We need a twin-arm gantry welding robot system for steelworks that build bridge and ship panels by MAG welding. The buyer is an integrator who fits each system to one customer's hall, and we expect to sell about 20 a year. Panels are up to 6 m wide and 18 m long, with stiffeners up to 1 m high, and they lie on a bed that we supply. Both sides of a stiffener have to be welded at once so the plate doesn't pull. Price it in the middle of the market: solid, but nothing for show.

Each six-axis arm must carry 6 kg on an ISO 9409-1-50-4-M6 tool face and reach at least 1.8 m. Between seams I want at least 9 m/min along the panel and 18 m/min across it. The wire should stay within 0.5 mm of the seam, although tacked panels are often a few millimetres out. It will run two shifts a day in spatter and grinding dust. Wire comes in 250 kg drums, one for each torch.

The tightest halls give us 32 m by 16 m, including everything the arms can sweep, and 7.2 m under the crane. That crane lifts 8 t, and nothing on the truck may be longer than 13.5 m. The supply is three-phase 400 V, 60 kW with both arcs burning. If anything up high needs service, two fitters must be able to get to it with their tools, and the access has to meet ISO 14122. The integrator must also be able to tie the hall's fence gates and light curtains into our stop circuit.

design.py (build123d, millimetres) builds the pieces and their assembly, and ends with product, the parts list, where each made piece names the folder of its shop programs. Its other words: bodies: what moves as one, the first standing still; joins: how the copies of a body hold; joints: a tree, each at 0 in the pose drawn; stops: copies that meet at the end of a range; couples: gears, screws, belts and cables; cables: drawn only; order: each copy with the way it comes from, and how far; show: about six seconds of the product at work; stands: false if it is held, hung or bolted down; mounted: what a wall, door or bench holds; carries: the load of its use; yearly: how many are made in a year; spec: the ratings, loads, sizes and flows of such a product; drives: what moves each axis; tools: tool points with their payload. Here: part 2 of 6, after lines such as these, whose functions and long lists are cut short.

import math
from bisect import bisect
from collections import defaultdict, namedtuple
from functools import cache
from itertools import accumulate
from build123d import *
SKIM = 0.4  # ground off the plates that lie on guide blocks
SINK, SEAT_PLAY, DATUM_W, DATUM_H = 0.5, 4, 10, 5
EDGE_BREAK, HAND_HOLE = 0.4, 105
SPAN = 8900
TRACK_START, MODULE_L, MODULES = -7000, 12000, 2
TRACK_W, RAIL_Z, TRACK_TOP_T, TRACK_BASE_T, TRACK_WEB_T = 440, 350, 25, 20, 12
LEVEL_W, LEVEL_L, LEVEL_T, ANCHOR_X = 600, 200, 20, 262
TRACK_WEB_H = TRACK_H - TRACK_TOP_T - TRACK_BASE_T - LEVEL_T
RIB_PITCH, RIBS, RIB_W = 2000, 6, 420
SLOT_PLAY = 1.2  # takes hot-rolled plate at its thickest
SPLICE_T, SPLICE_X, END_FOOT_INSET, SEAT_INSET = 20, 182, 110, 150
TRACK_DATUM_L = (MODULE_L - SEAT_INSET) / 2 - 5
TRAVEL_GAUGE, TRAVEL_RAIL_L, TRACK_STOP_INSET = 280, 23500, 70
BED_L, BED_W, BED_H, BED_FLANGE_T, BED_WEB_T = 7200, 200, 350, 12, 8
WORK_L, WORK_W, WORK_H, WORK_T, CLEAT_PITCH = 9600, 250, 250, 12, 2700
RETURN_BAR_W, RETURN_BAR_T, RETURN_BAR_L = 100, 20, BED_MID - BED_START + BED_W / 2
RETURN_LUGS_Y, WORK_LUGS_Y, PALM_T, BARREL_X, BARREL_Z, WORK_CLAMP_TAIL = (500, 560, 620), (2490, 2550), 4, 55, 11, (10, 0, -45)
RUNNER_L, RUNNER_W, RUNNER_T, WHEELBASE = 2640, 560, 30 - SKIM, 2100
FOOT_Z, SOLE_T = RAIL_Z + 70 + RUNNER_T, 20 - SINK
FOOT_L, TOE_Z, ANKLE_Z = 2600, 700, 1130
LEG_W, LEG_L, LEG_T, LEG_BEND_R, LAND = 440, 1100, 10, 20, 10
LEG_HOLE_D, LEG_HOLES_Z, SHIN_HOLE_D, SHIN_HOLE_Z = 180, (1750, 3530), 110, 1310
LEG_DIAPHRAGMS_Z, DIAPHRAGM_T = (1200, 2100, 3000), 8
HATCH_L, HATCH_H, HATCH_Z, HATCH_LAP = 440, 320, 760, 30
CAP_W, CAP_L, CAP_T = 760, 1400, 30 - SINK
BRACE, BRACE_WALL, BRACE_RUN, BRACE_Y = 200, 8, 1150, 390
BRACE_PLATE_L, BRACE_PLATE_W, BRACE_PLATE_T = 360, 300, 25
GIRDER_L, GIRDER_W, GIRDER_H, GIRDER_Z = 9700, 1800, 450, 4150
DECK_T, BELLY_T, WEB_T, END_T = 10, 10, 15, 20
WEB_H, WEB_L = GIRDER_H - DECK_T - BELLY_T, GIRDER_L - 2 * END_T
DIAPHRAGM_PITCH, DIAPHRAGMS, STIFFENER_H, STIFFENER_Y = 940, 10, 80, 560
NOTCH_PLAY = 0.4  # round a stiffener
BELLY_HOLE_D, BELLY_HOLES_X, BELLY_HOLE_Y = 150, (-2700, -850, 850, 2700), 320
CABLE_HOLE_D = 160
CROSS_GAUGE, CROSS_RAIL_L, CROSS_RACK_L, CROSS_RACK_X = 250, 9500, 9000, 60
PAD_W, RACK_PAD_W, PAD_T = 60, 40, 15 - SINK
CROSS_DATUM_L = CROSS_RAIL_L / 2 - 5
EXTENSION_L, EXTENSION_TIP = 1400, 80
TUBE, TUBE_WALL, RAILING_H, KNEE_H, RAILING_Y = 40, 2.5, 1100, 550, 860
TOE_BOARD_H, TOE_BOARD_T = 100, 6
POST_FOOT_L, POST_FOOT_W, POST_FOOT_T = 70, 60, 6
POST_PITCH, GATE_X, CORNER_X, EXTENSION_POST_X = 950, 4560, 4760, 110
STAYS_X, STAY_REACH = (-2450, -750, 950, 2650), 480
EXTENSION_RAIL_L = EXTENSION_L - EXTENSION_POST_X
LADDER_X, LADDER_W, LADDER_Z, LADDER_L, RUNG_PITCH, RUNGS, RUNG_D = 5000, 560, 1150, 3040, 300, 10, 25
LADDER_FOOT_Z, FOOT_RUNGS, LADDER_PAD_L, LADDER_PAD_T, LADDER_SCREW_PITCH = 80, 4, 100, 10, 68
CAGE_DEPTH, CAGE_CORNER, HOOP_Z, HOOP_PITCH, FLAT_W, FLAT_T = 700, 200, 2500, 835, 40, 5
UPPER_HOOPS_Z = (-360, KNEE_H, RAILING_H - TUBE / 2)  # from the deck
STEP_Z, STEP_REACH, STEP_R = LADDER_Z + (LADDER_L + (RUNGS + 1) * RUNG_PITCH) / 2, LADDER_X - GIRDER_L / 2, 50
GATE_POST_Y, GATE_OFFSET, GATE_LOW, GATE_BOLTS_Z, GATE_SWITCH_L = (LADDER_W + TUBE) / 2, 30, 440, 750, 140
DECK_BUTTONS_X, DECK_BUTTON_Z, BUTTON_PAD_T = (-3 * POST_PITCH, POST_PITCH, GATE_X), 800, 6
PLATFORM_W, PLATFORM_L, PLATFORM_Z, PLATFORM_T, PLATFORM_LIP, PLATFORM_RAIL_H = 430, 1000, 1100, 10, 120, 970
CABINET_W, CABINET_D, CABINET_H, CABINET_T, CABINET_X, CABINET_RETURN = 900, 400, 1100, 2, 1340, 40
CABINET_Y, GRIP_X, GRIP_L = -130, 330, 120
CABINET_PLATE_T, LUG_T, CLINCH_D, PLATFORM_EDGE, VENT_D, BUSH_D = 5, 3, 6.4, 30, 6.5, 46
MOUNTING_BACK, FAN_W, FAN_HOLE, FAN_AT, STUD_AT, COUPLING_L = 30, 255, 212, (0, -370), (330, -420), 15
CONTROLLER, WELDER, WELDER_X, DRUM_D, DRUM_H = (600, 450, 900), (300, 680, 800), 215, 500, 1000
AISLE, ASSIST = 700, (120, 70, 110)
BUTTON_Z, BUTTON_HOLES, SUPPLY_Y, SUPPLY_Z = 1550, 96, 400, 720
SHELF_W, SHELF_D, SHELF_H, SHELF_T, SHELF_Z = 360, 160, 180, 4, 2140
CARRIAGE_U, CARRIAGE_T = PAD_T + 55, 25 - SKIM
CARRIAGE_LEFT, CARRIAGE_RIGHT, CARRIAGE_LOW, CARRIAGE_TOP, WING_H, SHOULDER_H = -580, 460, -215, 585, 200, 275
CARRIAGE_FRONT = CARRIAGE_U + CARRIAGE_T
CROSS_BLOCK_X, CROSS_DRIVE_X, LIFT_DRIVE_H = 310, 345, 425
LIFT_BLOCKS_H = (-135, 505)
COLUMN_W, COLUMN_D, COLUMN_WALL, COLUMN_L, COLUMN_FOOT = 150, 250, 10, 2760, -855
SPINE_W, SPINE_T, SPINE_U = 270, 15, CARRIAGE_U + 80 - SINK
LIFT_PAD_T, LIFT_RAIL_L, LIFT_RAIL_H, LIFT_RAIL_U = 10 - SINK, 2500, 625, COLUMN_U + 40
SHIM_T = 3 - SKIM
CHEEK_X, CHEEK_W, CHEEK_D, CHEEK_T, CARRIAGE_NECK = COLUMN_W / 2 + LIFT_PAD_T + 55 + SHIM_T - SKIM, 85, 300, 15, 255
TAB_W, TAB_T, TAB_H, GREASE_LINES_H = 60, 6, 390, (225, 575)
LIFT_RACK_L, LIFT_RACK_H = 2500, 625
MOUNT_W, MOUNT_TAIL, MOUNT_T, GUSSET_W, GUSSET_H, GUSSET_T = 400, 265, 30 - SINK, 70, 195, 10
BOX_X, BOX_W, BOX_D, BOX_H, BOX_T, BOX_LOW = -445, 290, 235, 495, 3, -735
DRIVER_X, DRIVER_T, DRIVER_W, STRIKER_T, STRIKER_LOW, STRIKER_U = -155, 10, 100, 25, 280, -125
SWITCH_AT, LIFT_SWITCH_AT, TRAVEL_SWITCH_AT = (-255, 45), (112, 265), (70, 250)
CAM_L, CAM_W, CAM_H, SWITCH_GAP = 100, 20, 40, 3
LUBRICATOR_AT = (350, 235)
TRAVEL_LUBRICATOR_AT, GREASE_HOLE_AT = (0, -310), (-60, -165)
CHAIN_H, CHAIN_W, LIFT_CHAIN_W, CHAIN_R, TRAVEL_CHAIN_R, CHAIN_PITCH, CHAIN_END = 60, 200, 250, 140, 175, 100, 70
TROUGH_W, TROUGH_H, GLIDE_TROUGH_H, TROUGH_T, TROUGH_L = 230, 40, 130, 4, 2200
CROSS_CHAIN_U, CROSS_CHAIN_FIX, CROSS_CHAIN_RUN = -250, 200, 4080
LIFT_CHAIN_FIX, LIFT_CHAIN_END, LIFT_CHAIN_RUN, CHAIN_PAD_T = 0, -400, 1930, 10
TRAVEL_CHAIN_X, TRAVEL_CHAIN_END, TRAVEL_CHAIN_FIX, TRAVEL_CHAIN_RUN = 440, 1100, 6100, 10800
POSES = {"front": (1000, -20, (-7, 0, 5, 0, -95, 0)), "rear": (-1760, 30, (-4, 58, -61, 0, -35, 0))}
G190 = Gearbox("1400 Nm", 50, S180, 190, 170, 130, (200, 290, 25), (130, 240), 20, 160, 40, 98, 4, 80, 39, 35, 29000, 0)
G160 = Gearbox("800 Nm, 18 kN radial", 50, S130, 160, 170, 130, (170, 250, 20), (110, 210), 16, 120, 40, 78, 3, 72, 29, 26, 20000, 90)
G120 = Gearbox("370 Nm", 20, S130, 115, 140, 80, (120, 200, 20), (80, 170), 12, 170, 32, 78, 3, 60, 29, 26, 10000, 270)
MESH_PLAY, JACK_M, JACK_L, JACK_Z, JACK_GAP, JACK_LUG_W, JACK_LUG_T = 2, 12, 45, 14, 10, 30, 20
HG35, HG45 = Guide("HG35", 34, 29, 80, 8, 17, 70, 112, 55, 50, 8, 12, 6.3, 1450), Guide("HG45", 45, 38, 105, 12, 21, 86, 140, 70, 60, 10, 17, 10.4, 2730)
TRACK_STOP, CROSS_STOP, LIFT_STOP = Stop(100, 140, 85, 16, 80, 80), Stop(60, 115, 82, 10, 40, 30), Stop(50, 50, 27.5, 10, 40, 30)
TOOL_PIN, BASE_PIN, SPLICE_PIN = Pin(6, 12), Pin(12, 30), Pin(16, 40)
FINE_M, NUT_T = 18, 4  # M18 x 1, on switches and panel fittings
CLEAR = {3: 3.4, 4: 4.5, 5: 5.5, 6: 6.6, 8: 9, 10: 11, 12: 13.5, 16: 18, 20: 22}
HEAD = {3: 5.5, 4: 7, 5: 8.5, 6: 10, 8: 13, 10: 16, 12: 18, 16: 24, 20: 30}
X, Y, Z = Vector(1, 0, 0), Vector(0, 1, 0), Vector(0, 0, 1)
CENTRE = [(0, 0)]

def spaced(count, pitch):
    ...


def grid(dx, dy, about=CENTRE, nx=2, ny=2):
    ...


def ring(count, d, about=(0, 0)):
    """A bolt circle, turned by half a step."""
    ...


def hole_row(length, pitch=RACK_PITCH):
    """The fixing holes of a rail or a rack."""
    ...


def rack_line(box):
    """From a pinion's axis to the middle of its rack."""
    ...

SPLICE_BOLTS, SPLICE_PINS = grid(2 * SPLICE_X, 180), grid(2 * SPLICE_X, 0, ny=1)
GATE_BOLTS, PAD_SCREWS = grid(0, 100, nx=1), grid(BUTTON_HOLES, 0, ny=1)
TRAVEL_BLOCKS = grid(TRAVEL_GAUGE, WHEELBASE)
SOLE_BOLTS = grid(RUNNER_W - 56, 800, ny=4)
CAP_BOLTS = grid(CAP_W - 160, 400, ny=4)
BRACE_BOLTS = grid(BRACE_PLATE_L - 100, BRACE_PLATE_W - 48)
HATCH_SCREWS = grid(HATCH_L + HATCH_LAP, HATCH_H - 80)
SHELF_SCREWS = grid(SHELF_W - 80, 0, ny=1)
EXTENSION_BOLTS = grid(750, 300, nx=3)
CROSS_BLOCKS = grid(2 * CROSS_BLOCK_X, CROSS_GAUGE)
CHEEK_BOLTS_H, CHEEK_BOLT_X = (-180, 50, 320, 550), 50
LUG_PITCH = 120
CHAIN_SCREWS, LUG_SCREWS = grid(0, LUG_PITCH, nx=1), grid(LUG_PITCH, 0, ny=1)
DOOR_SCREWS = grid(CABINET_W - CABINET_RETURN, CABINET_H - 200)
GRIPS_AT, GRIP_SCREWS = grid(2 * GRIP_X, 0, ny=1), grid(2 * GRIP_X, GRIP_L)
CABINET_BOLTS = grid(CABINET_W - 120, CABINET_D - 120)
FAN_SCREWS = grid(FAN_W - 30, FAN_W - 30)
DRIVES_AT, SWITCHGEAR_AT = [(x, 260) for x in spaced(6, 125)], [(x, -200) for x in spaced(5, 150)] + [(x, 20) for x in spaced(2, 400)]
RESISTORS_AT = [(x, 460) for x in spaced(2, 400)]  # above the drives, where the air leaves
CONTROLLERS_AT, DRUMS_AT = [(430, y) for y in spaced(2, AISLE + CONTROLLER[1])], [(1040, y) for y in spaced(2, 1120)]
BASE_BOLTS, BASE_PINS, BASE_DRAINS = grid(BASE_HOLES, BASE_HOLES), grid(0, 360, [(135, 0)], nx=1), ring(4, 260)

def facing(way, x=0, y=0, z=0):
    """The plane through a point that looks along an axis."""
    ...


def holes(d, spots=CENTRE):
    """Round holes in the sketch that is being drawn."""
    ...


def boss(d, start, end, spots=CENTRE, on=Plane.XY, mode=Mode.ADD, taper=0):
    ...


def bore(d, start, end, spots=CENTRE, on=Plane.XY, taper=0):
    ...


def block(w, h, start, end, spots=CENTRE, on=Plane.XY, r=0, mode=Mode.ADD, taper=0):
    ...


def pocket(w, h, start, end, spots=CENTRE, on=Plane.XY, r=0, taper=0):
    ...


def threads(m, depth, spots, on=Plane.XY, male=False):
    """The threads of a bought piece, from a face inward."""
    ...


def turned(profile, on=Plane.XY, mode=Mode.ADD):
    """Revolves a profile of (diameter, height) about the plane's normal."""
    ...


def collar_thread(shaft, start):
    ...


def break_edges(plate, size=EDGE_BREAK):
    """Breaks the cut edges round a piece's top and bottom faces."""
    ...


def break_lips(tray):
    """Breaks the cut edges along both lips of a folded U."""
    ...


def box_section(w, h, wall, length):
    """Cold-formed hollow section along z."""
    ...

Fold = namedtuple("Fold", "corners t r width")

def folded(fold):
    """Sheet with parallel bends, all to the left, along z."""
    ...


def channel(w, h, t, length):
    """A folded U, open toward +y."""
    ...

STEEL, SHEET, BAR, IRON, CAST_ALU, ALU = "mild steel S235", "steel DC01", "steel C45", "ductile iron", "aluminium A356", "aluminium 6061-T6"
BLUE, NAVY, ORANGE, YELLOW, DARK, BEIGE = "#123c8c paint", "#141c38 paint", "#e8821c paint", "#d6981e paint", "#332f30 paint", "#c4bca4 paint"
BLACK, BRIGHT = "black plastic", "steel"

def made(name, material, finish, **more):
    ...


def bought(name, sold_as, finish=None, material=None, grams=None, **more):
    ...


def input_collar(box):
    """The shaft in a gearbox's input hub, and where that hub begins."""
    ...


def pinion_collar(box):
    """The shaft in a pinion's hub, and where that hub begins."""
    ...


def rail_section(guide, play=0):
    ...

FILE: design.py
def make_guide_block(guide):
    with BuildPart() as runner:
        block(0.72 * guide.block_l, guide.block_w, 8, guide.height)
        block(guide.block_l, guide.block_w - 2, 8, guide.height - 2)  # end caps and wipers
        with BuildSketch(Plane.YZ):
            Polygon(*rail_section(guide, 0.04), align=None)
        extrude(amount=guide.block_l, both=True, mode=Mode.SUBTRACT)
        bore(guide.block_m, guide.height, guide.height - guide.block_thread, grid(guide.holes, guide.holes))
    return runner.part


def make_buffer(stop):
    with BuildPart() as buffer:
        turned([(0, -2 * stop.m), (stop.m, -2 * stop.m), (stop.m, 0), (stop.d, 0), (stop.d, 0.8 * stop.length), (0.8 * stop.d, stop.length), (0, stop.length)])
    return buffer.part


def make_limit_switch():
    """The sensing face is at z = 0."""
    with BuildPart() as switch:
        boss(FINE_M, 0, 70)
        boss(12, 70, 85)
    return switch.part


def make_lubricator():
    with BuildPart() as pump:
        block(150, 60, 0, 6, r=5)
        block(90, 60, 6, 90, r=5)
        boss(70, 30, 150, on=facing(Y, z=48))
        bore(CLEAR[6], 0, 6, LUG_SCREWS)
    return pump.part


def make_jack_lug():
    with BuildPart() as lug:
        block(JACK_LUG_T, JACK_LUG_W, 0, JACK_LUG_W)
        bore(JACK_M, -JACK_LUG_T, JACK_LUG_T, on=facing(X, z=JACK_Z))
    return lug.part


made("Jack lug", STEEL, NAVY)
bought("Jack nut", f"ISO4032 M{JACK_M}", "zinc steel")
for axis, box, guide, rail_l in (("Travel", G190, HG45, TRAVEL_RAIL_L), ("Cross", G120, HG35, CROSS_RAIL_L), ("Lift", G160, HG35, LIFT_RAIL_L)):
    sold, s = f"planetary gearbox size {box.d} {box.ratio}:1 with slotted flange and tapered roller bearings, {box.rating} at peak", box.servo
    bought(f"{axis} gearbox case", sold, "blackened steel", "steel", 0.7 * box.grams, threads=threads(s.m, 2.5 * s.m, ring(4, s.circle), facing(-Z, z=-box.length)))
    bought(f"{axis} gearbox carrier", sold, BRIGHT, "steel")
    bought(f"{axis} gearbox sun", sold, BRIGHT, "steel", threads=collar_thread(*input_collar(box)))
    sold = f"spur rack set, module {box.module}, {box.pinion // box.module}-tooth pinion, hardened and ground"
    bought(f"{axis} rack", sold, BRIGHT, "steel")
    bought(f"{axis} pinion", sold, BRIGHT, "steel", threads=collar_thread(*pinion_collar(box)))
    sold = f"linear guide {guide.name}, butt-jointed rail with sealed, self-lubricating ball blocks"
    bought(f"{axis} rail", sold, BRIGHT, "steel", guide.kg_m * rail_l)
    bought(f"{axis} block", sold, BRIGHT, "steel", guide.block_grams, threads=threads(guide.block_m, guide.block_thread, grid(guide.holes, guide.holes), Plane.XY.offset(guide.height)))
for name, stop in (("Track buffer", TRACK_STOP), ("Slide buffer", CROSS_STOP)):
    bought(name, f"polyurethane buffer {stop.d} x {stop.length} on a steel base with M{stop.m} stud", "#e8821c plastic", "steel",
           stop.d ** 2 * stop.length / 550, threads=threads(stop.m, 2 * stop.m, CENTRE, male=True))
bought("Limit switch", "inductive limit switch M18 x 1, range 8, 24 V, normally closed, M12 plug", "nickel", "brass", 70, threads=threads(FINE_M, 70, CENTRE, Plane.XY.offset(70), male=True))
bought("Lubricator", "central grease lubricator 24 V 6 W with four outlets", BLACK, "PA6", 1200)


# ---------------------------------------------------------------- cable chains

Chain = namedtuple("Chain", "fixed moving radius width")  # the bow is centred on the origin; both runs lie along +x, the fixed one at the bottom


def chain_band(chain, half):
    with BuildSketch() as band:
        with BuildLine():
            for r in (chain.radius + half, chain.radius - half):
                Line((chain.moving + CHAIN_END / 2, r), (0, r))
                ThreePointArc((0, r), (-r, 0), (0, -r))
                Line((0, -r), (chain.fixed + CHAIN_END / 2, -r))
            for way, run in ((-1, chain.fixed), (1, chain.moving)):
                Line(*[(run + CHAIN_END / 2, way * chain.radius + h) for h in (half, -half)])
        make_face()
    return band.sketch


def make_chain_run(chain, way):
    """A closed-link chain, drawn as two rigid parts: its fixed run (-1), and its moving run with the bow (1)."""
    turns, run = round(math.pi * chain.radius / CHAIN_PITCH), chain.moving if way > 0 else chain.fixed
    pivots = [Pos(x, way * chain.radius) for x in range(CHAIN_PITCH // 2, int(run - CHAIN_END), CHAIN_PITCH)]
    pivots += [Rot(0, 0, 180 * (k + 0.5) / turns) * Pos(0, chain.radius) for k in range(turns - 2) if way > 0]
    end = facing(Y, run, way * chain.radius + CHAIN_H / 2, chain.width / 2)
    with BuildPart() as links:
        with BuildSketch():
            add(chain_band(chain, CHAIN_H / 2))
            split(bisect_by=facing(Y * way, y=CHAIN_H / 2 - chain.radius + 0.2 + 0.1 * way))
            with Locations(*pivots):
                Circle(8, mode=Mode.SUBTRACT)
                with GridLocations(0, CHAIN_H, 1, 2):
                    Rectangle(10, 10, rotation=45, mode=Mode.SUBTRACT)
        extrude(amount=chain.width, dir=Z)
        extrude(Pos(0, 0, 12) * chain_band(chain, CHAIN_H / 2 - 10), amount=chain.width - 24, dir=Z, mode=Mode.SUBTRACT)
        if way > 0:
            bore(6, 0, -10, CHAIN_SCREWS, end)
        else:
            with Locations(end), Locations(*CHAIN_SCREWS):
                CounterBoreHole(CLEAR[6] / 2, 9, CHAIN_H - 6, CHAIN_H)
    return links.part


def posed_chain(straight, ahead, radius, width):
    """A chain whose moving end is ahead of its fixed end by so much."""
    return Chain((straight - ahead) / 2, (straight + ahead) / 2, radius, width)


CHAINS = {"Travel": posed_chain(TRAVEL_CHAIN_RUN, TRAVEL_CHAIN_FIX - TRAVEL_CHAIN_END, TRAVEL_CHAIN_R, CHAIN_W)}
for side, (x, lift, _) in POSES.items():
    CHAINS[f"{side.title()} cross"] = posed_chain(CROSS_CHAIN_RUN, x + DRIVER_X - CROSS_CHAIN_FIX, CHAIN_R, CHAIN_W)
    CHAINS[f"{side.title()} lift"] = posed_chain(LIFT_CHAIN_RUN, LIFT_CHAIN_FIX - LIFT_CHAIN_END - lift, CHAIN_R, LIFT_CHAIN_W)


def make_chain_support():
    top = TROUGH_T + 2 * TRAVEL_CHAIN_R
    with BuildPart() as support:
        block(TROUGH_W, 120, 0, 8)
        block(8, 60, 8, top - 10, grid(TROUGH_W - 8, 0, ny=1))
        boss(60, 8 - TROUGH_W / 2, TROUGH_W / 2 - 8, on=facing(X, z=top - 30))
    return support.part


for name, chain in CHAINS.items():
    sold = f"drag chain {CHAIN_H} x {chain.width} R{chain.radius} with end brackets and strain-relief combs"
    bought(f"{name} chain fixed run", sold, BLACK, "PA6-GF30", 4 * chain.fixed)
    bought(f"{name} chain moving run", sold, BLACK, "PA6-GF30", 4 * (chain.moving + math.pi * chain.radius),
           threads=threads(6, 10, CHAIN_SCREWS, facing(Y, chain.moving, chain.radius + CHAIN_H / 2, chain.width / 2)))
bought("Chain support", "roller stand for drag chain", DARK, "steel", 5000)


# ---------------------------------------------------------------- tracks and bed

def make_levelling_plate():
    with BuildPart() as plate:
        with BuildSketch():
            RectangleRounded(LEVEL_W, LEVEL_L, 10)
            holes(CLEAR[20], grid(2 * ANCHOR_X, 0, ny=1))
            holes(16, grid(2 * ANCHOR_X, LEVEL_L - 70))  # for jack screws, which come out once the grout has set
        extrude(amount=LEVEL_T)
        break_edges(plate)
    return plate.part


def make_track_base():
    with BuildPart() as plate:
        block(TRACK_W, MODULE_L, 0, TRACK_BASE_T)
        break_edges(plate)
    return plate.part


def make_track_rib():
    with BuildPart() as rib:
        with BuildSketch():
            Rectangle(RIB_W, TRACK_WEB_H)
            holes(100)
            with Locations(*grid(TRAVEL_GAUGE, 0, [(0, TRACK_WEB_H / 2)], ny=1)):
                Rectangle(TRACK_WEB_T + SLOT_PLAY, TRACK_WEB_H + SLOT_PLAY, mode=Mode.SUBTRACT)
        extrude(amount=TRACK_WEB_T)
        break_edges(rib)
    return rib.part


def make_track_web():
    with BuildPart() as web:
        with BuildSketch():
            Rectangle(MODULE_L - 2 * SPLICE_T, TRACK_WEB_H)
            with Locations(*[(x, -TRACK_WEB_H / 2) for x in spaced(RIBS, RIB_PITCH)]):
                Rectangle(TRACK_WEB_T + SLOT_PLAY, TRACK_WEB_H + SLOT_PLAY, mode=Mode.SUBTRACT)
        extrude(amount=TRACK_WEB_T)
    return web.part


def make_track_flange():
    """Closes a module's end; two of them, pinned and bolted, make the joint."""
    with BuildPart() as flange:
        with BuildSketch():
            Rectangle(RIB_W, TRACK_WEB_H)
            holes(100)
            holes(CLEAR[16], SPLICE_BOLTS)
            holes(SPLICE_PIN.d, SPLICE_PINS)
        extrude(amount=SPLICE_T)
        break_edges(flange)
    return flange.part


def rack_seat(box, x):
    """From the back of a rack that lies at x, to beyond its pinion's teeth."""
    return x - (box.rack - 1) / 2, x + box.rack / 2 + box.pinion + box.module + SEAT_PLAY


def track_seats(module):
    """The sunk strips of a module, each from x to x and from y to y; they run out short of the end stop."""
    strips = [(x - HG45.rail_w / 2, x + HG45.rail_w / 2 + SEAT_PLAY) for x in spaced(2, TRAVEL_GAUGE)] + [rack_seat(G190, -rack_line(G190))]
    return [(*strip, *(y + (1 - 2 * module) * SEAT_INSET for y in spaced(2, MODULE_L))) for strip in strips]


def sink(seats, start, end):
    for x0, x1, y0, y1 in seats:
        pocket(x1 - x0, y1 - y0, start, end, [((x0 + x1) / 2, (y0 + y1) / 2)])


def make_datum(length):
    """The master rail is pushed against its ground edge; the other rail and the rack are set from that rail."""
    with BuildPart() as strip:
        with BuildSketch():
            Rectangle(DATUM_W - SINK, DATUM_H, align=(Align.MIN, Align.MIN))
        extrude(amount=length / 2, both=True)
    return strip.part


def make_track_datum():
    return make_datum(TRACK_DATUM_L)


def make_track_top(module):
    middle = spaced(MODULES, MODULE_L)[module]
    spots = [(x, y) for y, _ in hole_row(TRAVEL_RAIL_L, HG45.pitch) for x in spaced(2, TRAVEL_GAUGE)] + [(-rack_line(G190), y) for y, _ in hole_row(TRAVEL_RAIL_L)]
    with BuildPart() as plate:
        with BuildSketch():
            Rectangle(TRACK_W, MODULE_L)
            holes(HG45.m, [(x, y - middle) for x, y in spots if abs(y - middle) < MODULE_L / 2])
        extrude(amount=TRACK_TOP_T)
        break_edges(plate)
        sink(track_seats(module), TRACK_TOP_T, TRACK_TOP_T - SINK)
    return plate.part


def make_near_track_top():
    return make_track_top(0)


def make_far_track_top():
    return make_track_top(1)


def make_stop(stop):
    with BuildPart() as post:
        block(stop.w, stop.w, 0, stop.h)
        bore(stop.m, -stop.w, stop.w, on=facing(X, z=stop.at))
    return post.part


def make_track_stop():
    return make_stop(TRACK_STOP)


def make_cross_stop():
    return make_stop(CROSS_STOP)


def make_lift_stop():
    return make_stop(LIFT_STOP)


def make_switch_cam():
    with BuildPart() as cam:
        block(CAM_L, CAM_W, 0, CAM_H)
    return cam.part


def make_bed_flange():
    with BuildPart() as flange:
        block(BED_L, BED_W, 0, BED_FLANGE_T)
        break_edges(flange)
    return flange.part


def make_bed_web():
    with BuildPart() as web:
        block(BED_L, BED_H - 2 * BED_FLANGE_T, 0, BED_WEB_T)
    return web.part


def make_workpiece():
    with BuildPart() as beam:
        block(WORK_W, WORK_L, 0, WORK_H)
        pocket(WORK_W, WORK_L, WORK_T, WORK_H - WORK_T, grid(WORK_W + WORK_T, 0, ny=1))
        with BuildSketch(*[Plane.XZ.offset(y) for y in spaced(4, CLEAT_PITCH)]):
            Polygon((0, 0), (WORK_W + 80, 0), (WORK_W + 80, 60), (WORK_W / 2, WORK_H - WORK_T), (0, WORK_H - WORK_T), align=None)
        extrude(amount=WORK_T)
    return beam.part


def make_return_bar():
    """Welded to the ends of the bed beams, it gathers the welding current."""
    with BuildPart() as bar:
        with BuildSketch():
            Rectangle(RETURN_BAR_W, RETURN_BAR_L, align=(Align.CENTER, Align.MIN))
            holes(12, [(0, y) for y in RETURN_LUGS_Y + WORK_LUGS_Y])
        extrude(amount=RETURN_BAR_T)
        break_edges(bar)
    return bar.part


def make_cable_lug():
    with BuildPart() as lug:
        block(40, 26, 0, PALM_T, [(7, 0)], r=4)
        boss(20, 18, BARREL_X, on=facing(X, z=BARREL_Z))
        bore(13, 0, PALM_T)
    return lug.part


def make_work_clamp():
    """It grips the edge of the work's lower flange, from +x."""
    x, y, tail = WORK_CLAMP_TAIL
    with BuildPart() as clamp:
        block(60, 30, -15, WORK_T + 35, [(-5, 0)], r=4)
        pocket(40, 30, 0, WORK_T + 20, [(-18, 0)])
        boss(16, WORK_T, WORK_T + 65, [(-20, 0)])  # screw
        boss(8, -35, 35, on=facing(X, -20, 0, WORK_T + 57))
        boss(22, -15, tail, [(x, y)])
    return clamp.part


# The bed's top faces and the seats of the cable lugs are left bare.
for name in ("Levelling plate", "Track base", "Track rib", "Track web", "Track flange", "Near track top", "Far track top", "Track datum", "Track stop",
             "Bed flange", "Bed web", "Return bar"):
    made(name, STEEL, DARK)
bought("Splice dowel", f"ISO2338 {SPLICE_PIN.d}x{SPLICE_PIN.length}")
bought("Splice nut", "ISO4032 M16", "zinc steel")
bought("Cable lug", "crimp cable lug 95 mm2 M12", "copper", "copper", 60)
bought("Work clamp", "welding return screw clamp 600 A", "brass", "brass", 750)
bought("Anchor bolt", "concrete screw anchor size 20", "zinc steel", "steel")  # anchors end at the floor
bought("Floor screw", "concrete screw anchor size 6", "zinc steel", "steel")
bought("Workpiece", "tacked H beam 250 x 250 with cleats", "#6e6662 paint", "steel", prop=True)


# ---------------------------------------------------------------- legs and braces

LEG_LOW, LEG_TOP = FOOT_Z + SOLE_T, GIRDER_Z - 2 * CAP_T
LEG_INSIDE = LEG_W - 2 * LEG_T
LEG_EDGE = [(FOOT_L / 2, LEG_LOW), (FOOT_L / 2, TOE_Z), (LEG_L / 2, ANKLE_Z), (LEG_L / 2, LEG_TOP)]
LEG_FACE = LEG_L / 2 - LAND
INSTEP_ANGLE = math.atan2(ANKLE_Z - TOE_Z, (FOOT_L - LEG_L) / 2)
INSTEP_END = LEG_T * math.sin(INSTEP_ANGLE)
INSTEP = Fold([(FOOT_L / 2 - LAND, LEG_LOW), (FOOT_L / 2 - LAND, TOE_Z - 6), (LEG_FACE + INSTEP_END, ANKLE_Z - 6 - INSTEP_END * math.tan(INSTEP_ANGLE))], LEG_T, LEG_BEND_R, LEG_INSIDE)


def make_running_plate():
    with BuildPart() as plate:
        with BuildSketch():
            Rectangle(RUNNER_W, RUNNER_L)
            holes(G190.pilot + 2 * MESH_PLAY)
            holes(G190.m, grid(*G190.bolts))
            holes(CLEAR[HG45.block_m], grid(HG45.holes, HG45.holes, TRAVEL_BLOCKS))
            holes(20, SOLE_BOLTS)
            holes(FINE_M, [TRAVEL_SWITCH_AT])
            holes(6, grid(LUG_PITCH, 0, [TRAVEL_LUBRICATOR_AT], ny=1))
            holes(CLEAR[10], [GREASE_HOLE_AT])
        extrude(amount=RUNNER_T)
        break_edges(plate)
    return plate.part


def make_sole_plate():
    with BuildPart() as plate:
        with BuildSketch():
            RectangleRounded(RUNNER_W, RUNNER_L, 10)
            RectangleRounded(320, 700, 40, mode=Mode.SUBTRACT)
            with GridLocations(0, WHEELBASE, 1, 2):
                RectangleRounded(390, 130, 20, mode=Mode.SUBTRACT)
            holes(CLEAR[20], SOLE_BOLTS)
        extrude(amount=SOLE_T)
        break_edges(plate)
    return plate.part


def leg_outline():
    Polygon(*LEG_EDGE, *[(-y, z) for y, z in reversed(LEG_EDGE)], align=None)


def make_leg_inner_plate():
    with BuildPart() as plate:
        with BuildSketch():
            leg_outline()
            holes(LEG_HOLE_D, [(0, z) for z in LEG_HOLES_Z])
        extrude(amount=LEG_T)
        break_edges(plate)
    return plate.part


def make_leg_outer_plate():
    with BuildPart() as plate:
        with BuildSketch():
            leg_outline()
            holes(LEG_HOLE_D, [(0, z) for z in LEG_HOLES_Z])
            holes(SHIN_HOLE_D, grid(2 * SUPPLY_Y, 0, [(0, SUPPLY_Z)], ny=1))
            with Locations((0, HATCH_Z)):
                RectangleRounded(HATCH_L, HATCH_H, 40, mode=Mode.SUBTRACT)
                holes(8, HATCH_SCREWS)
        extrude(amount=LEG_T)
        break_edges(plate)
    return plate.part


def make_leg_face_plate(*fixings):
    with BuildPart() as plate:
        with BuildSketch():
            with Locations((0, LEG_LOW)):
                Rectangle(LEG_INSIDE, LEG_TOP - LEG_LOW, align=(Align.CENTER, Align.MIN))
            holes(SHIN_HOLE_D, [(0, SHIN_HOLE_Z)])
            for m, spots in fixings:
                holes(m, spots)
        extrude(amount=LEG_T)
    return plate.part


SHELF_FIXING = (8, [(x, SHELF_Z + SHELF_H - 20) for x, _ in SHELF_SCREWS])


def make_leg_shelf_plate():
    return make_leg_face_plate(SHELF_FIXING)


def make_leg_back_plate():
    return make_leg_face_plate(SHELF_FIXING, (5, grid(0, BUTTON_HOLES, [(0, BUTTON_Z)], nx=1)))


def make_instep_plate():
    with BuildPart() as plate:
        folded(INSTEP)
    return plate.part


def make_leg_diaphragm():
    with BuildPart() as plate:
        with BuildSketch() as outline:
            Rectangle(LEG_INSIDE, 2 * (LEG_FACE - LEG_T))
            chamfer(outline.vertices(), 25)
            SlotOverall(700, 260, rotation=90, mode=Mode.SUBTRACT)
        extrude(amount=DIAPHRAGM_T)
    return plate.part


def make_leg_flange(d):
    with BuildPart() as plate:
        with BuildSketch():
            RectangleRounded(CAP_W, CAP_L, 20)
            RectangleRounded(320, 900, 60, mode=Mode.SUBTRACT)
            holes(d, CAP_BOLTS)
        extrude(amount=CAP_T)
        break_edges(plate)
    return plate.part


def make_leg_cap():
    return make_leg_flange(CLEAR[20])


def make_leg_seat():
    return make_leg_flange(20)


def make_hatch_cover():
    with BuildPart() as cover:
        with BuildSketch():
            RectangleRounded(HATCH_L + 2 * HATCH_LAP, HATCH_H + 2 * HATCH_LAP, 40)
            holes(CLEAR[8], HATCH_SCREWS)
            with GridLocations(0, 30, 1, 7):
                SlotOverall(260, 8, mode=Mode.SUBTRACT)
        extrude(amount=3)
        break_edges(cover)
    return cover.part


BRACE_REACH = BRACE_RUN - 2 * BRACE_PLATE_T
BRACE_L = BRACE_REACH * math.sqrt(2)


def make_knee_brace():
    with BuildPart() as brace:
        with BuildSketch(Plane.XY.offset(-BRACE)):
            RectangleRounded(BRACE, BRACE, 2 * BRACE_WALL)
            RectangleRounded(BRACE - 2 * BRACE_WALL, BRACE - 2 * BRACE_WALL, BRACE_WALL, mode=Mode.SUBTRACT)
        extrude(amount=BRACE_L + 2 * BRACE)
        split(bisect_by=Plane((0, 0, 0), z_dir=(1, 0, 1)))
        split(bisect_by=Plane((0, 0, BRACE_L), z_dir=(1, 0, -1)))
    return brace.part


def make_brace_flange(d):
    with BuildPart() as plate:
        with BuildSketch():
            RectangleRounded(BRACE_PLATE_L, BRACE_PLATE_W, 10)
            holes(30)
            holes(d, BRACE_BOLTS)
        extrude(amount=BRACE_PLATE_T)
        break_edges(plate)
    return plate.part


def make_brace_plate():
    return make_brace_flange(CLEAR[16])


def make_brace_pad():
    return make_brace_flange(16)


def make_chain_tab():
    with BuildPart() as tab:
        with BuildSketch():
            with Locations((-50, 0)):
                RectangleRounded(CHAIN_W + 100, 120, 10)
            holes(CLEAR[6], [(y, x) for x, y in CHAIN_SCREWS])
        extrude(amount=6)
    return tab.part


SHELF = Fold([(0, SHELF_H), (0, 0), (SHELF_D, 0), (SHELF_D, SHELF_H - 60)], SHELF_T, 6, SHELF_W)


def make_cleaner_shelf():
    with BuildPart() as shelf:
        folded(SHELF)
        break_edges(shelf)
        bore(CLEAR[8], 0, SHELF_T, [(y, x) for x, y in SHELF_SCREWS], facing(X, 0, SHELF_H - 20, SHELF_W / 2))
        bore(CLEAR[8], 0, SHELF_T, grid(0, 200, nx=1), facing(Y, SHELF_D / 2, 0, SHELF_W / 2))
    return shelf.part


def make_torch_cleaner():
    with BuildPart() as cleaner:
        block(280, 120, 0, 170, r=6)
        boss(60, 170, 290, [(70, 0)])  # reamer
        block(50, 70, 170, 250, [(-30, 0)], r=4)  # wire cutter
        boss(40, 170, 280, [(-110, 0)])  # anti-spatter spray
        bore(8, 0, 16, grid(200, 0, ny=1))
    return cleaner.part


def make_stop_button():
    with BuildPart() as button:
        block(30, BUTTON_HOLES + 16, 0, 4, r=4)
        block(72, 72, 0, 56, r=6)
        turned([(0, 56), (24, 56), (24, 72), (40, 74), (40, 82), (26, 88), (0, 88)])
        bore(CLEAR[5], 0, 4, grid(0, BUTTON_HOLES, nx=1))
    return button.part


for name in ("Sole plate", "Leg inner plate", "Leg outer plate", "Leg face plate", "Leg shelf plate", "Leg back plate", "Instep plate", "Leg diaphragm", "Leg cap", "Leg seat",
             "Hatch cover", "Knee brace", "Brace plate", "Brace pad"):
    made(name, STEEL, BLUE)
made("Running plate", STEEL, DARK)
made("Chain tab", STEEL, DARK)
made("Cleaner shelf", STEEL, BEIGE)
bought("Torch cleaner", "torch cleaning station with reamer and wire cutter 24 V 6 bar", "#b8b4ac paint", "aluminium", 9000, threads=threads(8, 16, grid(200, 0, ny=1), facing(-Z)))
bought("Stop button", "emergency stop button with reset key in a box, two channels 24 V", "red plastic", "PC", 220)


# ---------------------------------------------------------------- girder

GIRDER_INSIDE = GIRDER_W - 2 * WEB_T
DECK_HOLES = [(SPAN / 2, 0), (CABINET_X, CABINET_Y), (CROSS_CHAIN_FIX + 400, -360), (-CROSS_CHAIN_FIX - 400, 360)]


def make_belly_plate():
    with BuildPart() as plate:
        with BuildSketch():
            Rectangle(GIRDER_L, GIRDER_W)
            holes(BELLY_HOLE_D, [(x, y) for x in BELLY_HOLES_X for y in spaced(2, 2 * BELLY_HOLE_Y)])
            holes(CABLE_HOLE_D, grid(SPAN, 0, ny=1))
        extrude(amount=BELLY_T)
        break_edges(plate)
    return plate.part


def make_deck_plate():
    with BuildPart() as plate:
        with BuildSketch():
            Rectangle(GIRDER_L, GIRDER_W)
            holes(CABLE_HOLE_D, DECK_HOLES)
            with Locations((CABINET_X, CABINET_Y)):
                holes(10, CABINET_BOLTS)
            for way in (1, -1):
                with Locations((way * CROSS_CHAIN_FIX, -way * (GIRDER_W / 2 + CROSS_CHAIN_U))):
                    holes(6, CHAIN_SCREWS)
        extrude(amount=DECK_T)
        break_edges(plate)
    return plate.part


def make_girder_web():
    with BuildPart() as web:
        block(WEB_L, WEB_H, 0, WEB_T)
    return web.part


def make_girder_end():
    with BuildPart() as plate:
        with BuildSketch():
            Rectangle(GIRDER_W, WEB_H)
            holes(16, EXTENSION_BOLTS)
        extrude(amount=END_T)
        break_edges(plate)
    return plate.part


def make_girder_diaphragm():
    with BuildPart() as plate:
        with BuildSketch() as outline:
            Rectangle(GIRDER_INSIDE, WEB_H)
            chamfer(outline.vertices(), 25)
            SlotOverall(960, 260, mode=Mode.SUBTRACT)
            with GridLocations(2 * STIFFENER_Y, WEB_H, 2, 2):
                Rectangle(DIAPHRAGM_T + NOTCH_PLAY, 2 * STIFFENER_H, mode=Mode.SUBTRACT)
        extrude(amount=DIAPHRAGM_T)
    return plate.part


def make_stiffener():
    with BuildPart() as flat:
        block(WEB_L, STIFFENER_H, 0, DIAPHRAGM_T)
    return flat.part


def pad_seats(length, width):
    """The seat of a rail or rack of that width: a shoulder on one side, open on the other."""
    return [(-length / 2, length / 2, -width / 2, PAD_W / 2)]


CROSS_RAIL_SEATS, CROSS_RACK_SEATS, LIFT_RAIL_SEATS = pad_seats(CROSS_RAIL_L, HG35.rail_w), pad_seats(CROSS_RACK_L, G120.rack - 1), pad_seats(LIFT_RAIL_L, HG35.rail_w)


def make_pad(length, width, thickness, seats, spots):
    with BuildPart() as pad:
        with BuildSketch():
            Rectangle(length, width)
            holes(HG35.m, spots)
        extrude(amount=thickness + SINK)
        break_edges(pad, EDGE_BREAK + SINK)
        sink(seats, thickness + SINK, thickness)
    return pad.part


def make_cross_rail_pad():
    return make_pad(CROSS_RAIL_L, PAD_W, PAD_T, CROSS_RAIL_SEATS, hole_row(CROSS_RAIL_L, HG35.pitch))


def make_cross_datum():
    return make_datum(CROSS_DATUM_L)


def make_lift_datum():
    return make_datum(LIFT_RAIL_L)


def make_cross_rack_pad():
    return make_pad(CROSS_RACK_L, RACK_PAD_W, PAD_T, CROSS_RACK_SEATS, hole_row(CROSS_RACK_L))


def make_lift_rail_pad():
    return make_pad(LIFT_RAIL_L, PAD_W, LIFT_PAD_T, LIFT_RAIL_SEATS, hole_row(LIFT_RAIL_L, HG35.pitch))


TROUGH, GLIDE_TROUGH = (channel(TROUGH_W, h, TROUGH_T, TROUGH_L) for h in (TROUGH_H, GLIDE_TROUGH_H))


def make_chain_trough(fold=TROUGH):
    with BuildPart() as trough:
        folded(fold)
        break_lips(trough)
        bore(CLEAR[6], 0, TROUGH_T, [(y, x) for x, y in CHAIN_SCREWS], facing(Y, z=CHAIN_END))
    return trough.part


def make_glide_trough():
    """Deep enough to guide the travel chain's upper run where it glides on the lower."""
    return make_chain_trough(GLIDE_TROUGH)


def make_drum_ring():
    with BuildPart() as kerb:
        with BuildSketch():
            Circle(DRUM_D / 2 + 27)
            holes(DRUM_D + 4)
        extrude(amount=20)
        break_edges(kerb)
    return kerb.part


def make_extension_deck():
    with BuildPart() as plate:
        with BuildSketch():
            Rectangle(EXTENSION_L, GIRDER_W, align=(Align.MIN, Align.CENTER))
            holes(10, grid(0, CONTROLLER[1] + 30, CONTROLLERS_AT, nx=1))
        extrude(amount=DECK_T)
        break_edges(plate)
    return plate.part


def make_extension_cheek():
    with BuildPart() as plate:
        with BuildSketch():
            Polygon((END_T, 0), (END_T, DECK_T - GIRDER_H), (EXTENSION_L, -EXTENSION_TIP), (EXTENSION_L, 0), align=None)
        extrude(amount=DECK_T)
        break_edges(plate)
    return plate.part


def make_extension_root():
    with BuildPart() as plate:
        with BuildSketch():
            with Locations((0, -DECK_T / 2)):
                Rectangle(GIRDER_W, GIRDER_H - DECK_T)
            holes(CLEAR[16], EXTENSION_BOLTS)
        extrude(amount=END_T)
        break_edges(plate)
    return plate.part


for name in ("Belly plate", "Deck plate", "Girder web", "Girder end", "Girder diaphragm", "Stiffener", "Cross rail pad", "Cross rack pad", "Lift rail pad", "Cross stop", "Switch cam",
             "Cross datum", "Lift datum", "Extension deck", "Extension cheek", "Extension root", "Drum ring"):
    made(name, STEEL, BLUE)
made("Chain trough", STEEL, DARK)
made("Glide trough", STEEL, DARK)


# ---------------------------------------------------------------- railings, ladder, platform

def make_tube(length):
    with BuildPart() as tube:
        box_section(TUBE, TUBE, TUBE_WALL, length)
        bore(VENT_D, 0, TUBE, on=facing(X, z=TUBE))
    return tube.part

TUBES = {
    "Top rail": CORNER_X + TUBE / 2, "Knee rail": GATE_X - TUBE / 2, "Post": RAILING_H - TUBE - POST_FOOT_T,
    "Upper post": RAILING_H - KNEE_H - 1.5 * TUBE, "Lower post": KNEE_H - TUBE / 2 - POST_FOOT_T,
    "Extension top rail": EXTENSION_RAIL_L, "Extension knee rail": EXTENSION_RAIL_L - 2 * TUBE, "End rail": 2 * RAILING_Y - TUBE, "Railing stay": STAY_REACH,
    "Gate top rail": RAILING_Y - GATE_POST_Y, "Gate knee rail": RAILING_Y - GATE_POST_Y - TUBE,
    "Ladder stile": LADDER_L, "Ladder bracket": LADDER_X - TUBE / 2 - (SPAN + LEG_W) / 2 - POST_FOOT_T,
    "Foot stile": LADDER_Z - LADDER_PAD_T - POST_FOOT_T - LADDER_FOOT_Z, "Cage arm": LADDER_X - CORNER_X, "Cage bracket": LADDER_X + TUBE / 2 - GIRDER_L / 2,
    "Platform post": PLATFORM_RAIL_H, "Platform side rail": PLATFORM_L - 2 * TUBE - 2 * PLATFORM_EDGE, "Platform end rail": PLATFORM_W - TUBE - POST_FOOT_T,
}
TOE_BOARDS = {"Side toe board": EXTENSION_L, "End toe board": GIRDER_W + 2 * TOE_BOARD_T}
for name in (*TUBES, *TOE_BOARDS, "Gate post", "Post foot", "Button pad", "Rung", "Step iron", "Cage hoop", "Cage strap", "Upper strap", "Ladder pad", "Ladder plate"):
    made(name, STEEL, YELLOW)


def make_post_foot():
    with BuildPart() as foot:
        block(POST_FOOT_L, POST_FOOT_W, 0, POST_FOOT_T, r=6)
    return foot.part


def make_rung():
    with BuildPart() as rung:
        boss(RUNG_D, 0, LADDER_W - TUBE)
    return rung.part


def make_step_iron():
    """The ladder's last rung, on the girder's end."""
    half = LADDER_W / 2
    with BuildPart() as step:
        with BuildLine() as path:
            FilletPolyline((0, -half), (STEP_REACH, -half), (STEP_REACH, half), (0, half), radius=STEP_R)
        with BuildSketch(facing(X, y=-half)):
            Circle(RUNG_D / 2)
        sweep(path=path.line)
    return step.part


def make_gate_post():
    """The screws' heads pass through one wall and bear on the other, so the tube isn't crushed."""
    middle = facing(X, z=GATE_BOLTS_Z - POST_FOOT_T)
    with BuildPart() as post:
        add(make_tube(TUBES["Post"]))
        bore(CLEAR[8], 0, TUBE, GATE_BOLTS, middle)
        bore(HEAD[8] + 2, 0, -TUBE, GATE_BOLTS, middle)
    return post.part


GATE_FIXING = facing(-X, -GATE_OFFSET, 0, GATE_BOLTS_Z)


def make_gate_hinge():
    """About the gate's axis, from the deck; the post stands toward -x."""
    with BuildPart() as hinge:
        block(12, TUBE, GATE_LOW, RAILING_H, [(6 - GATE_OFFSET, 0)])
        for z in (GATE_LOW, RAILING_H - 10):
            block(GATE_OFFSET + 15, 30, z, z + 10, [((15 - GATE_OFFSET) / 2, 0)])
        bore(12.2, GATE_LOW, RAILING_H)
        bore(8, 0, -12, GATE_BOLTS, GATE_FIXING)
    return hinge.part


def make_gate_leaf():
    """It opens toward the deck only; the spring in its upright shuts it against the far post."""
    reach, top, striker = 2 * GATE_POST_Y - 45, RAILING_H - TUBE, GATE_BOLTS_Z + GATE_SWITCH_L / 2 + 5
    with BuildPart() as leaf:
        with BuildLine() as loop:
            FilletPolyline((0, 0, KNEE_H), (0, reach, KNEE_H), (0, reach, top), (0, 0, top), radius=60)
        with BuildSketch(facing(Y, z=KNEE_H)):
            Circle(12.5)
        sweep(path=loop.line)
        boss(30, GATE_LOW + 10.05, RAILING_H - 10.5)
        boss(12, GATE_LOW, RAILING_H)
        block(GATE_OFFSET + 5, 70, striker, striker + 80, [((5 - GATE_OFFSET) / 2, reach + 30)])  # striker, with the switch's actuator
        block(25, GATE_OFFSET - 12, striker, striker + 80, [(12.5, 6 - GATE_OFFSET / 2)])  # stop when open
    return leaf.part


def make_gate_switch():
    with BuildPart() as switch:
        block(30, GATE_SWITCH_L, 0, 26, r=4)
        bore(8, 0, 14, GATE_BOLTS)
    return switch.part


def make_button_pad():
    with BuildPart() as pad:
        with BuildSketch():
            RectangleRounded(BUTTON_HOLES + 24, 76, 6)
            holes(5, PAD_SCREWS)
        extrude(amount=BUTTON_PAD_T)
    return pad.part


GATE = f"self-closing safety gate to ISO 14122 for an opening of {LADDER_W}"
bought("Gate hinge", GATE, YELLOW, "steel", 2700, threads=threads(8, 12, GATE_BOLTS, GATE_FIXING))
bought("Gate leaf", GATE, YELLOW, "steel", 4500)
bought("Gate switch", "coded non-contact safety switch on its bracket, two channels 24 V", "red plastic", "PA6", 250, threads=threads(8, 14, GATE_BOLTS, facing(-Z)))

CAGE_HALF = (LADDER_W + TUBE) / 2 + FLAT_T
HOOP = Fold([(0, -CAGE_HALF), (CAGE_DEPTH - CAGE_CORNER, -CAGE_HALF), (CAGE_DEPTH, CAGE_CORNER - CAGE_HALF),
             (CAGE_DEPTH, CAGE_HALF - CAGE_CORNER), (CAGE_DEPTH - CAGE_CORNER, CAGE_HALF), (0, CAGE_HALF)], FLAT_T, 8, FLAT_W)
PLATFORM = channel(PLATFORM_L, PLATFORM_LIP, PLATFORM_T, PLATFORM_W)


def make_cage_hoop():
    with BuildPart() as hoop:
        folded(HOOP)
        break_edges(hoop)
    return hoop.part


def make_cage_strap(length=2 * HOOP_PITCH + FLAT_W):
    with BuildPart() as strap:
        block(FLAT_W, FLAT_T, 0, length)
    return strap.part


def make_upper_strap():
    return make_cage_strap(UPPER_HOOPS_Z[-1] - UPPER_HOOPS_Z[0] + FLAT_W)


def make_ladder_flange(d, thickness):
    with BuildPart() as plate:
        with BuildSketch():
            RectangleRounded(LADDER_PAD_L, TUBE, 6)
            holes(d, grid(LADDER_SCREW_PITCH, 0, ny=1))
        extrude(amount=thickness)
    return plate.part


def make_ladder_pad():
    return make_ladder_flange(10, LADDER_PAD_T)


def make_ladder_plate():
    return make_ladder_flange(CLEAR[10], POST_FOOT_T)


def make_toe_board(length):
    """Welded to the deck's edge, from its underside up."""
    with BuildPart() as board:
        block(length, DECK_T + TOE_BOARD_H, 0, TOE_BOARD_T)
        break_edges(board)
    return board.part


def make_platform():
    with BuildPart() as tray:
        folded(PLATFORM)
        break_edges(tray)
        break_lips(tray)
        bore(10, 0, PLATFORM_T, grid(WELDER[1] + 30, 0, ny=1), facing(Y, z=WELDER_X))
    return tray.part


def make_case(w, d, h):
    """A bought cabinet on two lugs, with a louvred front."""
    with BuildPart() as case:
        block(60, d + 60, 0, 6, r=6)
        block(w, d, 0, h, r=12)
        pocket(w - 100, 10, 0, -4, grid(0, 30, nx=1, ny=6), facing(-Y, 0, -d / 2, h / 4))
        pocket(w - 100, h / 4, 0, -4, on=facing(-Y, 0, -d / 2, 0.75 * h), r=6)
        bore(CLEAR[10], 0, 6, grid(0, d + 30, nx=1))
    return case.part


def make_robot_controller():
    return make_case(*CONTROLLER)


def make_welding_source():
    return make_case(*WELDER)


def make_wire_drum():
    with BuildPart() as drum:
        turned([(0, 0), (DRUM_D, 0), (DRUM_D, 780), (60, DRUM_H), (0, DRUM_H)])
        bore(20, DRUM_H, DRUM_H - 25)
    return drum.part


def make_wire_assist():
    """Screwed onto the drum's hood, it pushes the wire into the conduit with a set force."""
    w, d, h = ASSIST
    with BuildPart() as assist:
        block(w, d, 0, h, r=10)
        boss(20, 0, -20)
    return assist.part


made("Platform", STEEL, BLUE)
bought("Robot controller", "robot controller 400 V 3.8 kVA with six servo drives, three of them on its 230 V transformer, brake outputs and safety board", "#8c8678 paint", "steel", 110000)
bought("Welding source", "twin MAG inverter 2 x 500 A with torch cooler and safety stop input 400 V 48 kVA", "dark grey paint", "steel", 130000)
bought("Wire drum", "drum of welding wire 1.2 mm, 250 kg, with hood", "#4a3c30 paint", "steel", 260000, threads=threads(20, 25, CENTRE, Plane.XY.offset(DRUM_H)))
bought("Wire assist", "torque-controlled push feeder for wire drums 24 V 60 W, 100 N", BLACK, "aluminium", 2500, threads=threads(20, 20, CENTRE, male=True))


# ---------------------------------------------------------------- drive cabinet

HALF_W, HALF_D = CABINET_W / 2, CABINET_D / 2
CABINET = Fold([(CABINET_RETURN - HALF_W, HALF_D), (-HALF_W, HALF_D), (-HALF_W, -HALF_D), (HALF_W, -HALF_D), (HALF_W, HALF_D), (HALF_W - CABINET_RETURN, HALF_D)], CABINET_T, 2, CABINET_H)
# what it is sold as, width, height, depth, grams
SWITCHGEAR = {
    "Servo drive": ("servo drive 400 V 3 kW, 21 A peak, with braking chopper, brake output and safe torque off", 90, 200, 190, 2800),
    "Main breaker": ("main switch and circuit breaker 400 V 160 A", 105, 165, 100, 1800),
    "Contactor": ("safety contactor pair 400 V 115 A with two-channel safety relay 24 V, instant and delayed outputs", 120, 170, 140, 3000),
    "Power supply": ("fused power supply 400 V to 24 V 20 A", 80, 125, 125, 1200),
    "PLC": ("PLC 24 V with fieldbus master, 16 inputs and 16 outputs", 130, 100, 80, 500),
    "Earth block": ("earth terminal block 50 mm2, bonded through its foot", 60, 90, 60, 300),
    "Branch breakers": ("row of five three-pole circuit breakers 400 V on a busbar: 100 A, 63 A, 2 x 16 A and 6 A", 300, 90, 75, 2100),
    "Axis breakers": ("row of six three-pole circuit breakers 400 V 16 A on a busbar", 330, 90, 75, 2200),
    "Braking resistor": ("aluminium-clad braking resistor 100 ohm 500 W with thermal cut-out", 335, 60, 30, 1000),
}


def make_module(w, h, d):
    with BuildPart() as module:
        block(30, h + 40, 0, LUG_T, r=4)
        block(w, h, 0, d, r=3)
        pocket(w - 20, 16, d, d - 8, grid(0, h / 2 - 20, nx=1, ny=3))  # sockets
        bore(CLEAR[5], 0, LUG_T, grid(0, h + 24, nx=1))
    return module.part


def make_main_breaker():
    """With the shaft that reaches to the handle in the door."""
    _, w, h, d, _ = SWITCHGEAR["Main breaker"]
    with BuildPart() as breaker:
        add(make_module(w, h, d))
        block(8, 8, d - 8, CABINET_D - MOUNTING_BACK - CABINET_PLATE_T - 3)
    return breaker.part


def make_switch_handle():
    with BuildPart() as handle:
        boss(FINE_M, 0, -CABINET_T - COUPLING_L)
        block(66, 66, 0, 10, r=6)
        block(60, 14, 10, 36, r=5)
        pocket(8.4, 8.4, -CABINET_T, -CABINET_T - COUPLING_L)
    return handle.part


def make_door_grip():
    with BuildPart() as grip:
        block(16, GRIP_L + 16, 0, 45, r=6)
        pocket(16, GRIP_L - 16, 0, 33)
        bore(5, 0, 12, grid(0, GRIP_L, nx=1))
    return grip.part


def make_filter_fan():
    with BuildPart() as fan:
        block(FAN_W, FAN_W, 0, 6, r=8)
        block(FAN_HOLE - 2, FAN_HOLE - 2, 0, -78, r=30)
        bore(FAN_HOLE - 10, 0, -78)
        pocket(160, 12, 0, 6, grid(0, 16, nx=1, ny=7))
        bore(CLEAR[5], 0, 6, FAN_SCREWS)
    return fan.part


def make_earth_stud():
    with BuildPart() as stud:
        turned([(0, 0), (6, 0), (6, 11.4), (4.8, 12), (0, 12)])
    return stud.part


MODULES_AT = [("Servo drive", at) for at in DRIVES_AT] + list(zip(list(SWITCHGEAR)[1:], SWITCHGEAR_AT)) + [("Braking resistor", at) for at in RESISTORS_AT]
MODULE_SCREWS = [spot for name, at in MODULES_AT for spot in grid(0, SWITCHGEAR[name][2] + 24, [at], nx=1)]


def make_cabinet_shell():
    with BuildPart() as shell:
        folded(CABINET)
        bore(CLINCH_D, 0, -CABINET_T, DOOR_SCREWS, facing(Y, 0, HALF_D, CABINET_H / 2))
    return shell.part


def make_cabinet_floor():
    with BuildPart() as plate:
        with BuildSketch():
            RectangleRounded(CABINET_W + 12, CABINET_D + 12, 8)
            holes(CABLE_HOLE_D)
            holes(CLEAR[10], CABINET_BOLTS)
        extrude(amount=CABINET_PLATE_T)
        break_edges(plate)
    return plate.part


def make_cabinet_roof():
    with BuildPart() as plate:
        block(CABINET_W + 12, CABINET_D + 12, 0, CABINET_PLATE_T, r=8)
        break_edges(plate)
    return plate.part


def make_mounting_plate():
    with BuildPart() as plate:
        with BuildSketch():
            Rectangle(CABINET_W - 2 * CABINET_T, CABINET_H - 60)
            holes(5, MODULE_SCREWS)
        extrude(amount=CABINET_PLATE_T)
    return plate.part


def make_cabinet_door():
    with BuildPart() as door:
        with BuildSketch():
            RectangleRounded(CABINET_W - 10, CABINET_H - 10, 6)
            holes(CLEAR[5], DOOR_SCREWS + GRIP_SCREWS)
            holes(FINE_M + 0.5, SWITCHGEAR_AT[:1])
            holes(6, [STUD_AT])
            with Locations(FAN_AT):
                RectangleRounded(FAN_HOLE, FAN_HOLE, 30, mode=Mode.SUBTRACT)
                holes(CLINCH_D, FAN_SCREWS)
            with Locations((0, -FAN_AT[1])), GridLocations(200, 20, 3, 10):
                SlotOverall(150, 6, mode=Mode.SUBTRACT)
        extrude(amount=CABINET_T)
        break_edges(door)
    return door.part


def make_clinch_nut():
    with BuildPart() as nut:
        turned([(5, -0.9), (CLINCH_D, -0.9), (CLINCH_D, 0), (8.7, 0), (8.7, 2), (5, 2)])
    return nut.part


for name, material in (("Cabinet shell", SHEET), ("Cabinet door", SHEET), ("Cabinet floor", STEEL), ("Cabinet roof", STEEL), ("Mounting plate", STEEL)):
    made(name, material, BLUE)
bought("Clinch nut", "CLINCH M5", "zinc steel")
bought("Earth stud", "STUD M6x12", "zinc steel")
bought("Earth nut", "ISO4032 M6", "zinc steel")
bought("Door grip", f"bow handle {GRIP_L}, M5", BLACK, "aluminium", 110, threads=threads(5, 12, grid(0, GRIP_L, nx=1), facing(-Z)))
bought("Filter fan", "filter fan 24 V 20 W, 230 m3/h", "grey plastic", "ABS", 1400)
bought("Switch handle", "door-coupling handle for the main switch, lockable", "red plastic", "PA6", 120, threads=threads(FINE_M, CABINET_T + COUPLING_L, CENTRE, male=True))
for name, (sold, *_, grams) in SWITCHGEAR.items():
    bought(name, sold, *(("aluminium", "aluminium") if name == "Braking resistor" else ("grey plastic", "PC")), grams)


# ---------------------------------------------------------------- carriage and column

LIFT_DRIVE_AT = (rack_line(G160), LIFT_DRIVE_H)
LIFT_RACK_SEATS = [(*rack_seat(G160, 0), COLUMN_FOOT, COLUMN_FOOT + COLUMN_L)]
CHEEK_BOLTS = [(way * (CHEEK_X + CHEEK_BOLT_X), h) for way in (1, -1) for h in CHEEK_BOLTS_H]
CHEEK_BLOCKS = [(LIFT_RAIL_U - CARRIAGE_FRONT - CHEEK_D / 2, h) for h in spaced(2, LIFT_BLOCKS_H[1] - LIFT_BLOCKS_H[0])]
CHEEK_SCREWS = grid(HG35.holes, HG35.holes, CHEEK_BLOCKS)
CHEEK_L, CHEEK_H = CARRIAGE_TOP - CARRIAGE_LOW, (CARRIAGE_TOP + CARRIAGE_LOW) / 2
CHAIN_TOP = GIRDER_H / 2 + TROUGH_T + CHAIN_H + 2 * CHAIN_R
CHAIN_BOX = channel(BOX_W, BOX_D, BOX_T, BOX_H)


def make_carriage_plate():
    neck = CARRIAGE_NECK
    with BuildPart() as plate:
        with BuildSketch() as outline:
            Polygon((CARRIAGE_LEFT, CARRIAGE_LOW), (CARRIAGE_RIGHT, CARRIAGE_LOW), (CARRIAGE_RIGHT, SHOULDER_H), (neck, SHOULDER_H), (neck, CARRIAGE_TOP),
                    (-neck, CARRIAGE_TOP), (-neck, WING_H), (CARRIAGE_LEFT, WING_H), align=None)
            fillet(outline.vertices(), 15)
            for box, at, bolts in ((G120, (CROSS_DRIVE_X, 0), G120.bolts[::-1]), (G160, LIFT_DRIVE_AT, G160.bolts)):
                holes(box.pilot + 2 * MESH_PLAY, [at])
                holes(box.m, grid(*bolts, [at]))
            holes(CLEAR[HG35.block_m], grid(HG35.holes, HG35.holes, CROSS_BLOCKS))
            holes(CLEAR[12], CHEEK_BOLTS)
            holes(FINE_M, [SWITCH_AT, LIFT_SWITCH_AT])
            holes(6, grid(LUG_PITCH, 0, [LUBRICATOR_AT, (BOX_X, LIFT_CHAIN_FIX)], ny=1))
        extrude(amount=CARRIAGE_T)
        break_edges(plate)
    return plate.part


def make_cheek():
    with BuildPart() as cheek:
        with BuildSketch():
            Rectangle(CHEEK_D, CHEEK_W, align=(Align.CENTER, Align.MIN))
            with Locations((0, CHEEK_T)):
                Rectangle(CHEEK_D - 2 * CHEEK_T, CHEEK_W, align=(Align.CENTER, Align.MIN), mode=Mode.SUBTRACT)
        extrude(amount=CHEEK_L / 2, both=True)
        split(bisect_by=facing(Y, y=SKIM))  # seat of the guide blocks
        bore(CLEAR[HG35.block_m], 0, CHEEK_T, CHEEK_SCREWS, facing(Y))
        bore(12, 0, CHEEK_T, [(CHEEK_BOLT_X, h - CHEEK_H) for h in CHEEK_BOLTS_H], facing(X, -CHEEK_D / 2))
    return cheek.part


def make_cheek_tab():
    with BuildPart() as tab:
        block(TAB_W, TAB_W, 0, TAB_T)
    return tab.part


def make_block_shim():
    """Between a lift block and its cheek; each is ground to the gap that is measured with the column in place."""
    with BuildPart() as shim:
        with BuildSketch():
            RectangleRounded(HG35.block_w, 80, 4)
            holes(CLEAR[HG35.block_m], grid(HG35.holes, HG35.holes))
        extrude(amount=SHIM_T)
    return shim.part


def make_chain_driver():
    with BuildPart() as driver:
        with BuildSketch():
            with Locations((0, CHAIN_W / 2)):
                Rectangle(DRIVER_W, CARRIAGE_U - CROSS_CHAIN_U + CHAIN_W / 2, align=(Align.CENTER, Align.MAX))
            holes(CLEAR[6], CHAIN_SCREWS)
        extrude(amount=DRIVER_T)
        break_edges(driver)
    return driver.part


def make_striker():
    with BuildPart() as web:
        block(CHAIN_TOP - STRIKER_LOW, CARRIAGE_U - STRIKER_U, 0, STRIKER_T)
    return web.part


def make_chain_pad():
    with BuildPart() as pad:
        with BuildSketch():
            RectangleRounded(LIFT_CHAIN_W - 60, CHAIN_END, 6)
            holes(CLEAR[6], LUG_SCREWS)
        extrude(amount=CHAIN_PAD_T)
    return pad.part


def make_column():
    with BuildPart() as column:
        box_section(COLUMN_W, COLUMN_D, COLUMN_WALL, COLUMN_L)
    return column.part


def make_column_spine():
    with BuildPart() as plate:
        with BuildSketch():
            with Locations((0, COLUMN_FOOT)):
                Rectangle(SPINE_W, COLUMN_L, align=(Align.CENTER, Align.MIN))
            holes(8, [(0, LIFT_RACK_H + h) for h, _ in hole_row(LIFT_RACK_L)])
        extrude(amount=SPINE_T)
        break_edges(plate)
        sink(LIFT_RACK_SEATS, 0, SINK)
    return plate.part


def make_column_cap():
    with BuildPart() as cap:
        block(COLUMN_W - COLUMN_WALL, COLUMN_D - COLUMN_WALL, 0, 6, r=15)
    return cap.part


def make_arm_flange():
    with BuildPart() as plate:
        with BuildSketch():
            with Locations(((MOUNT_W / 2 - MOUNT_TAIL) / 2, 0)):
                RectangleRounded(MOUNT_W / 2 + MOUNT_TAIL, MOUNT_W, 28)
            holes(80)
            holes(16, BASE_BOLTS)
            holes(BASE_PIN.d, BASE_PINS)
        extrude(amount=MOUNT_T)
        break_edges(plate)
    return plate.part


def make_gusset():
    with BuildPart() as gusset:
        with BuildSketch():
            Polygon((10, 0), (GUSSET_W, 0), (GUSSET_W, GUSSET_H - 70), (15, GUSSET_H), (0, GUSSET_H), (0, 10), align=None)
        extrude(amount=GUSSET_T)
    return gusset.part
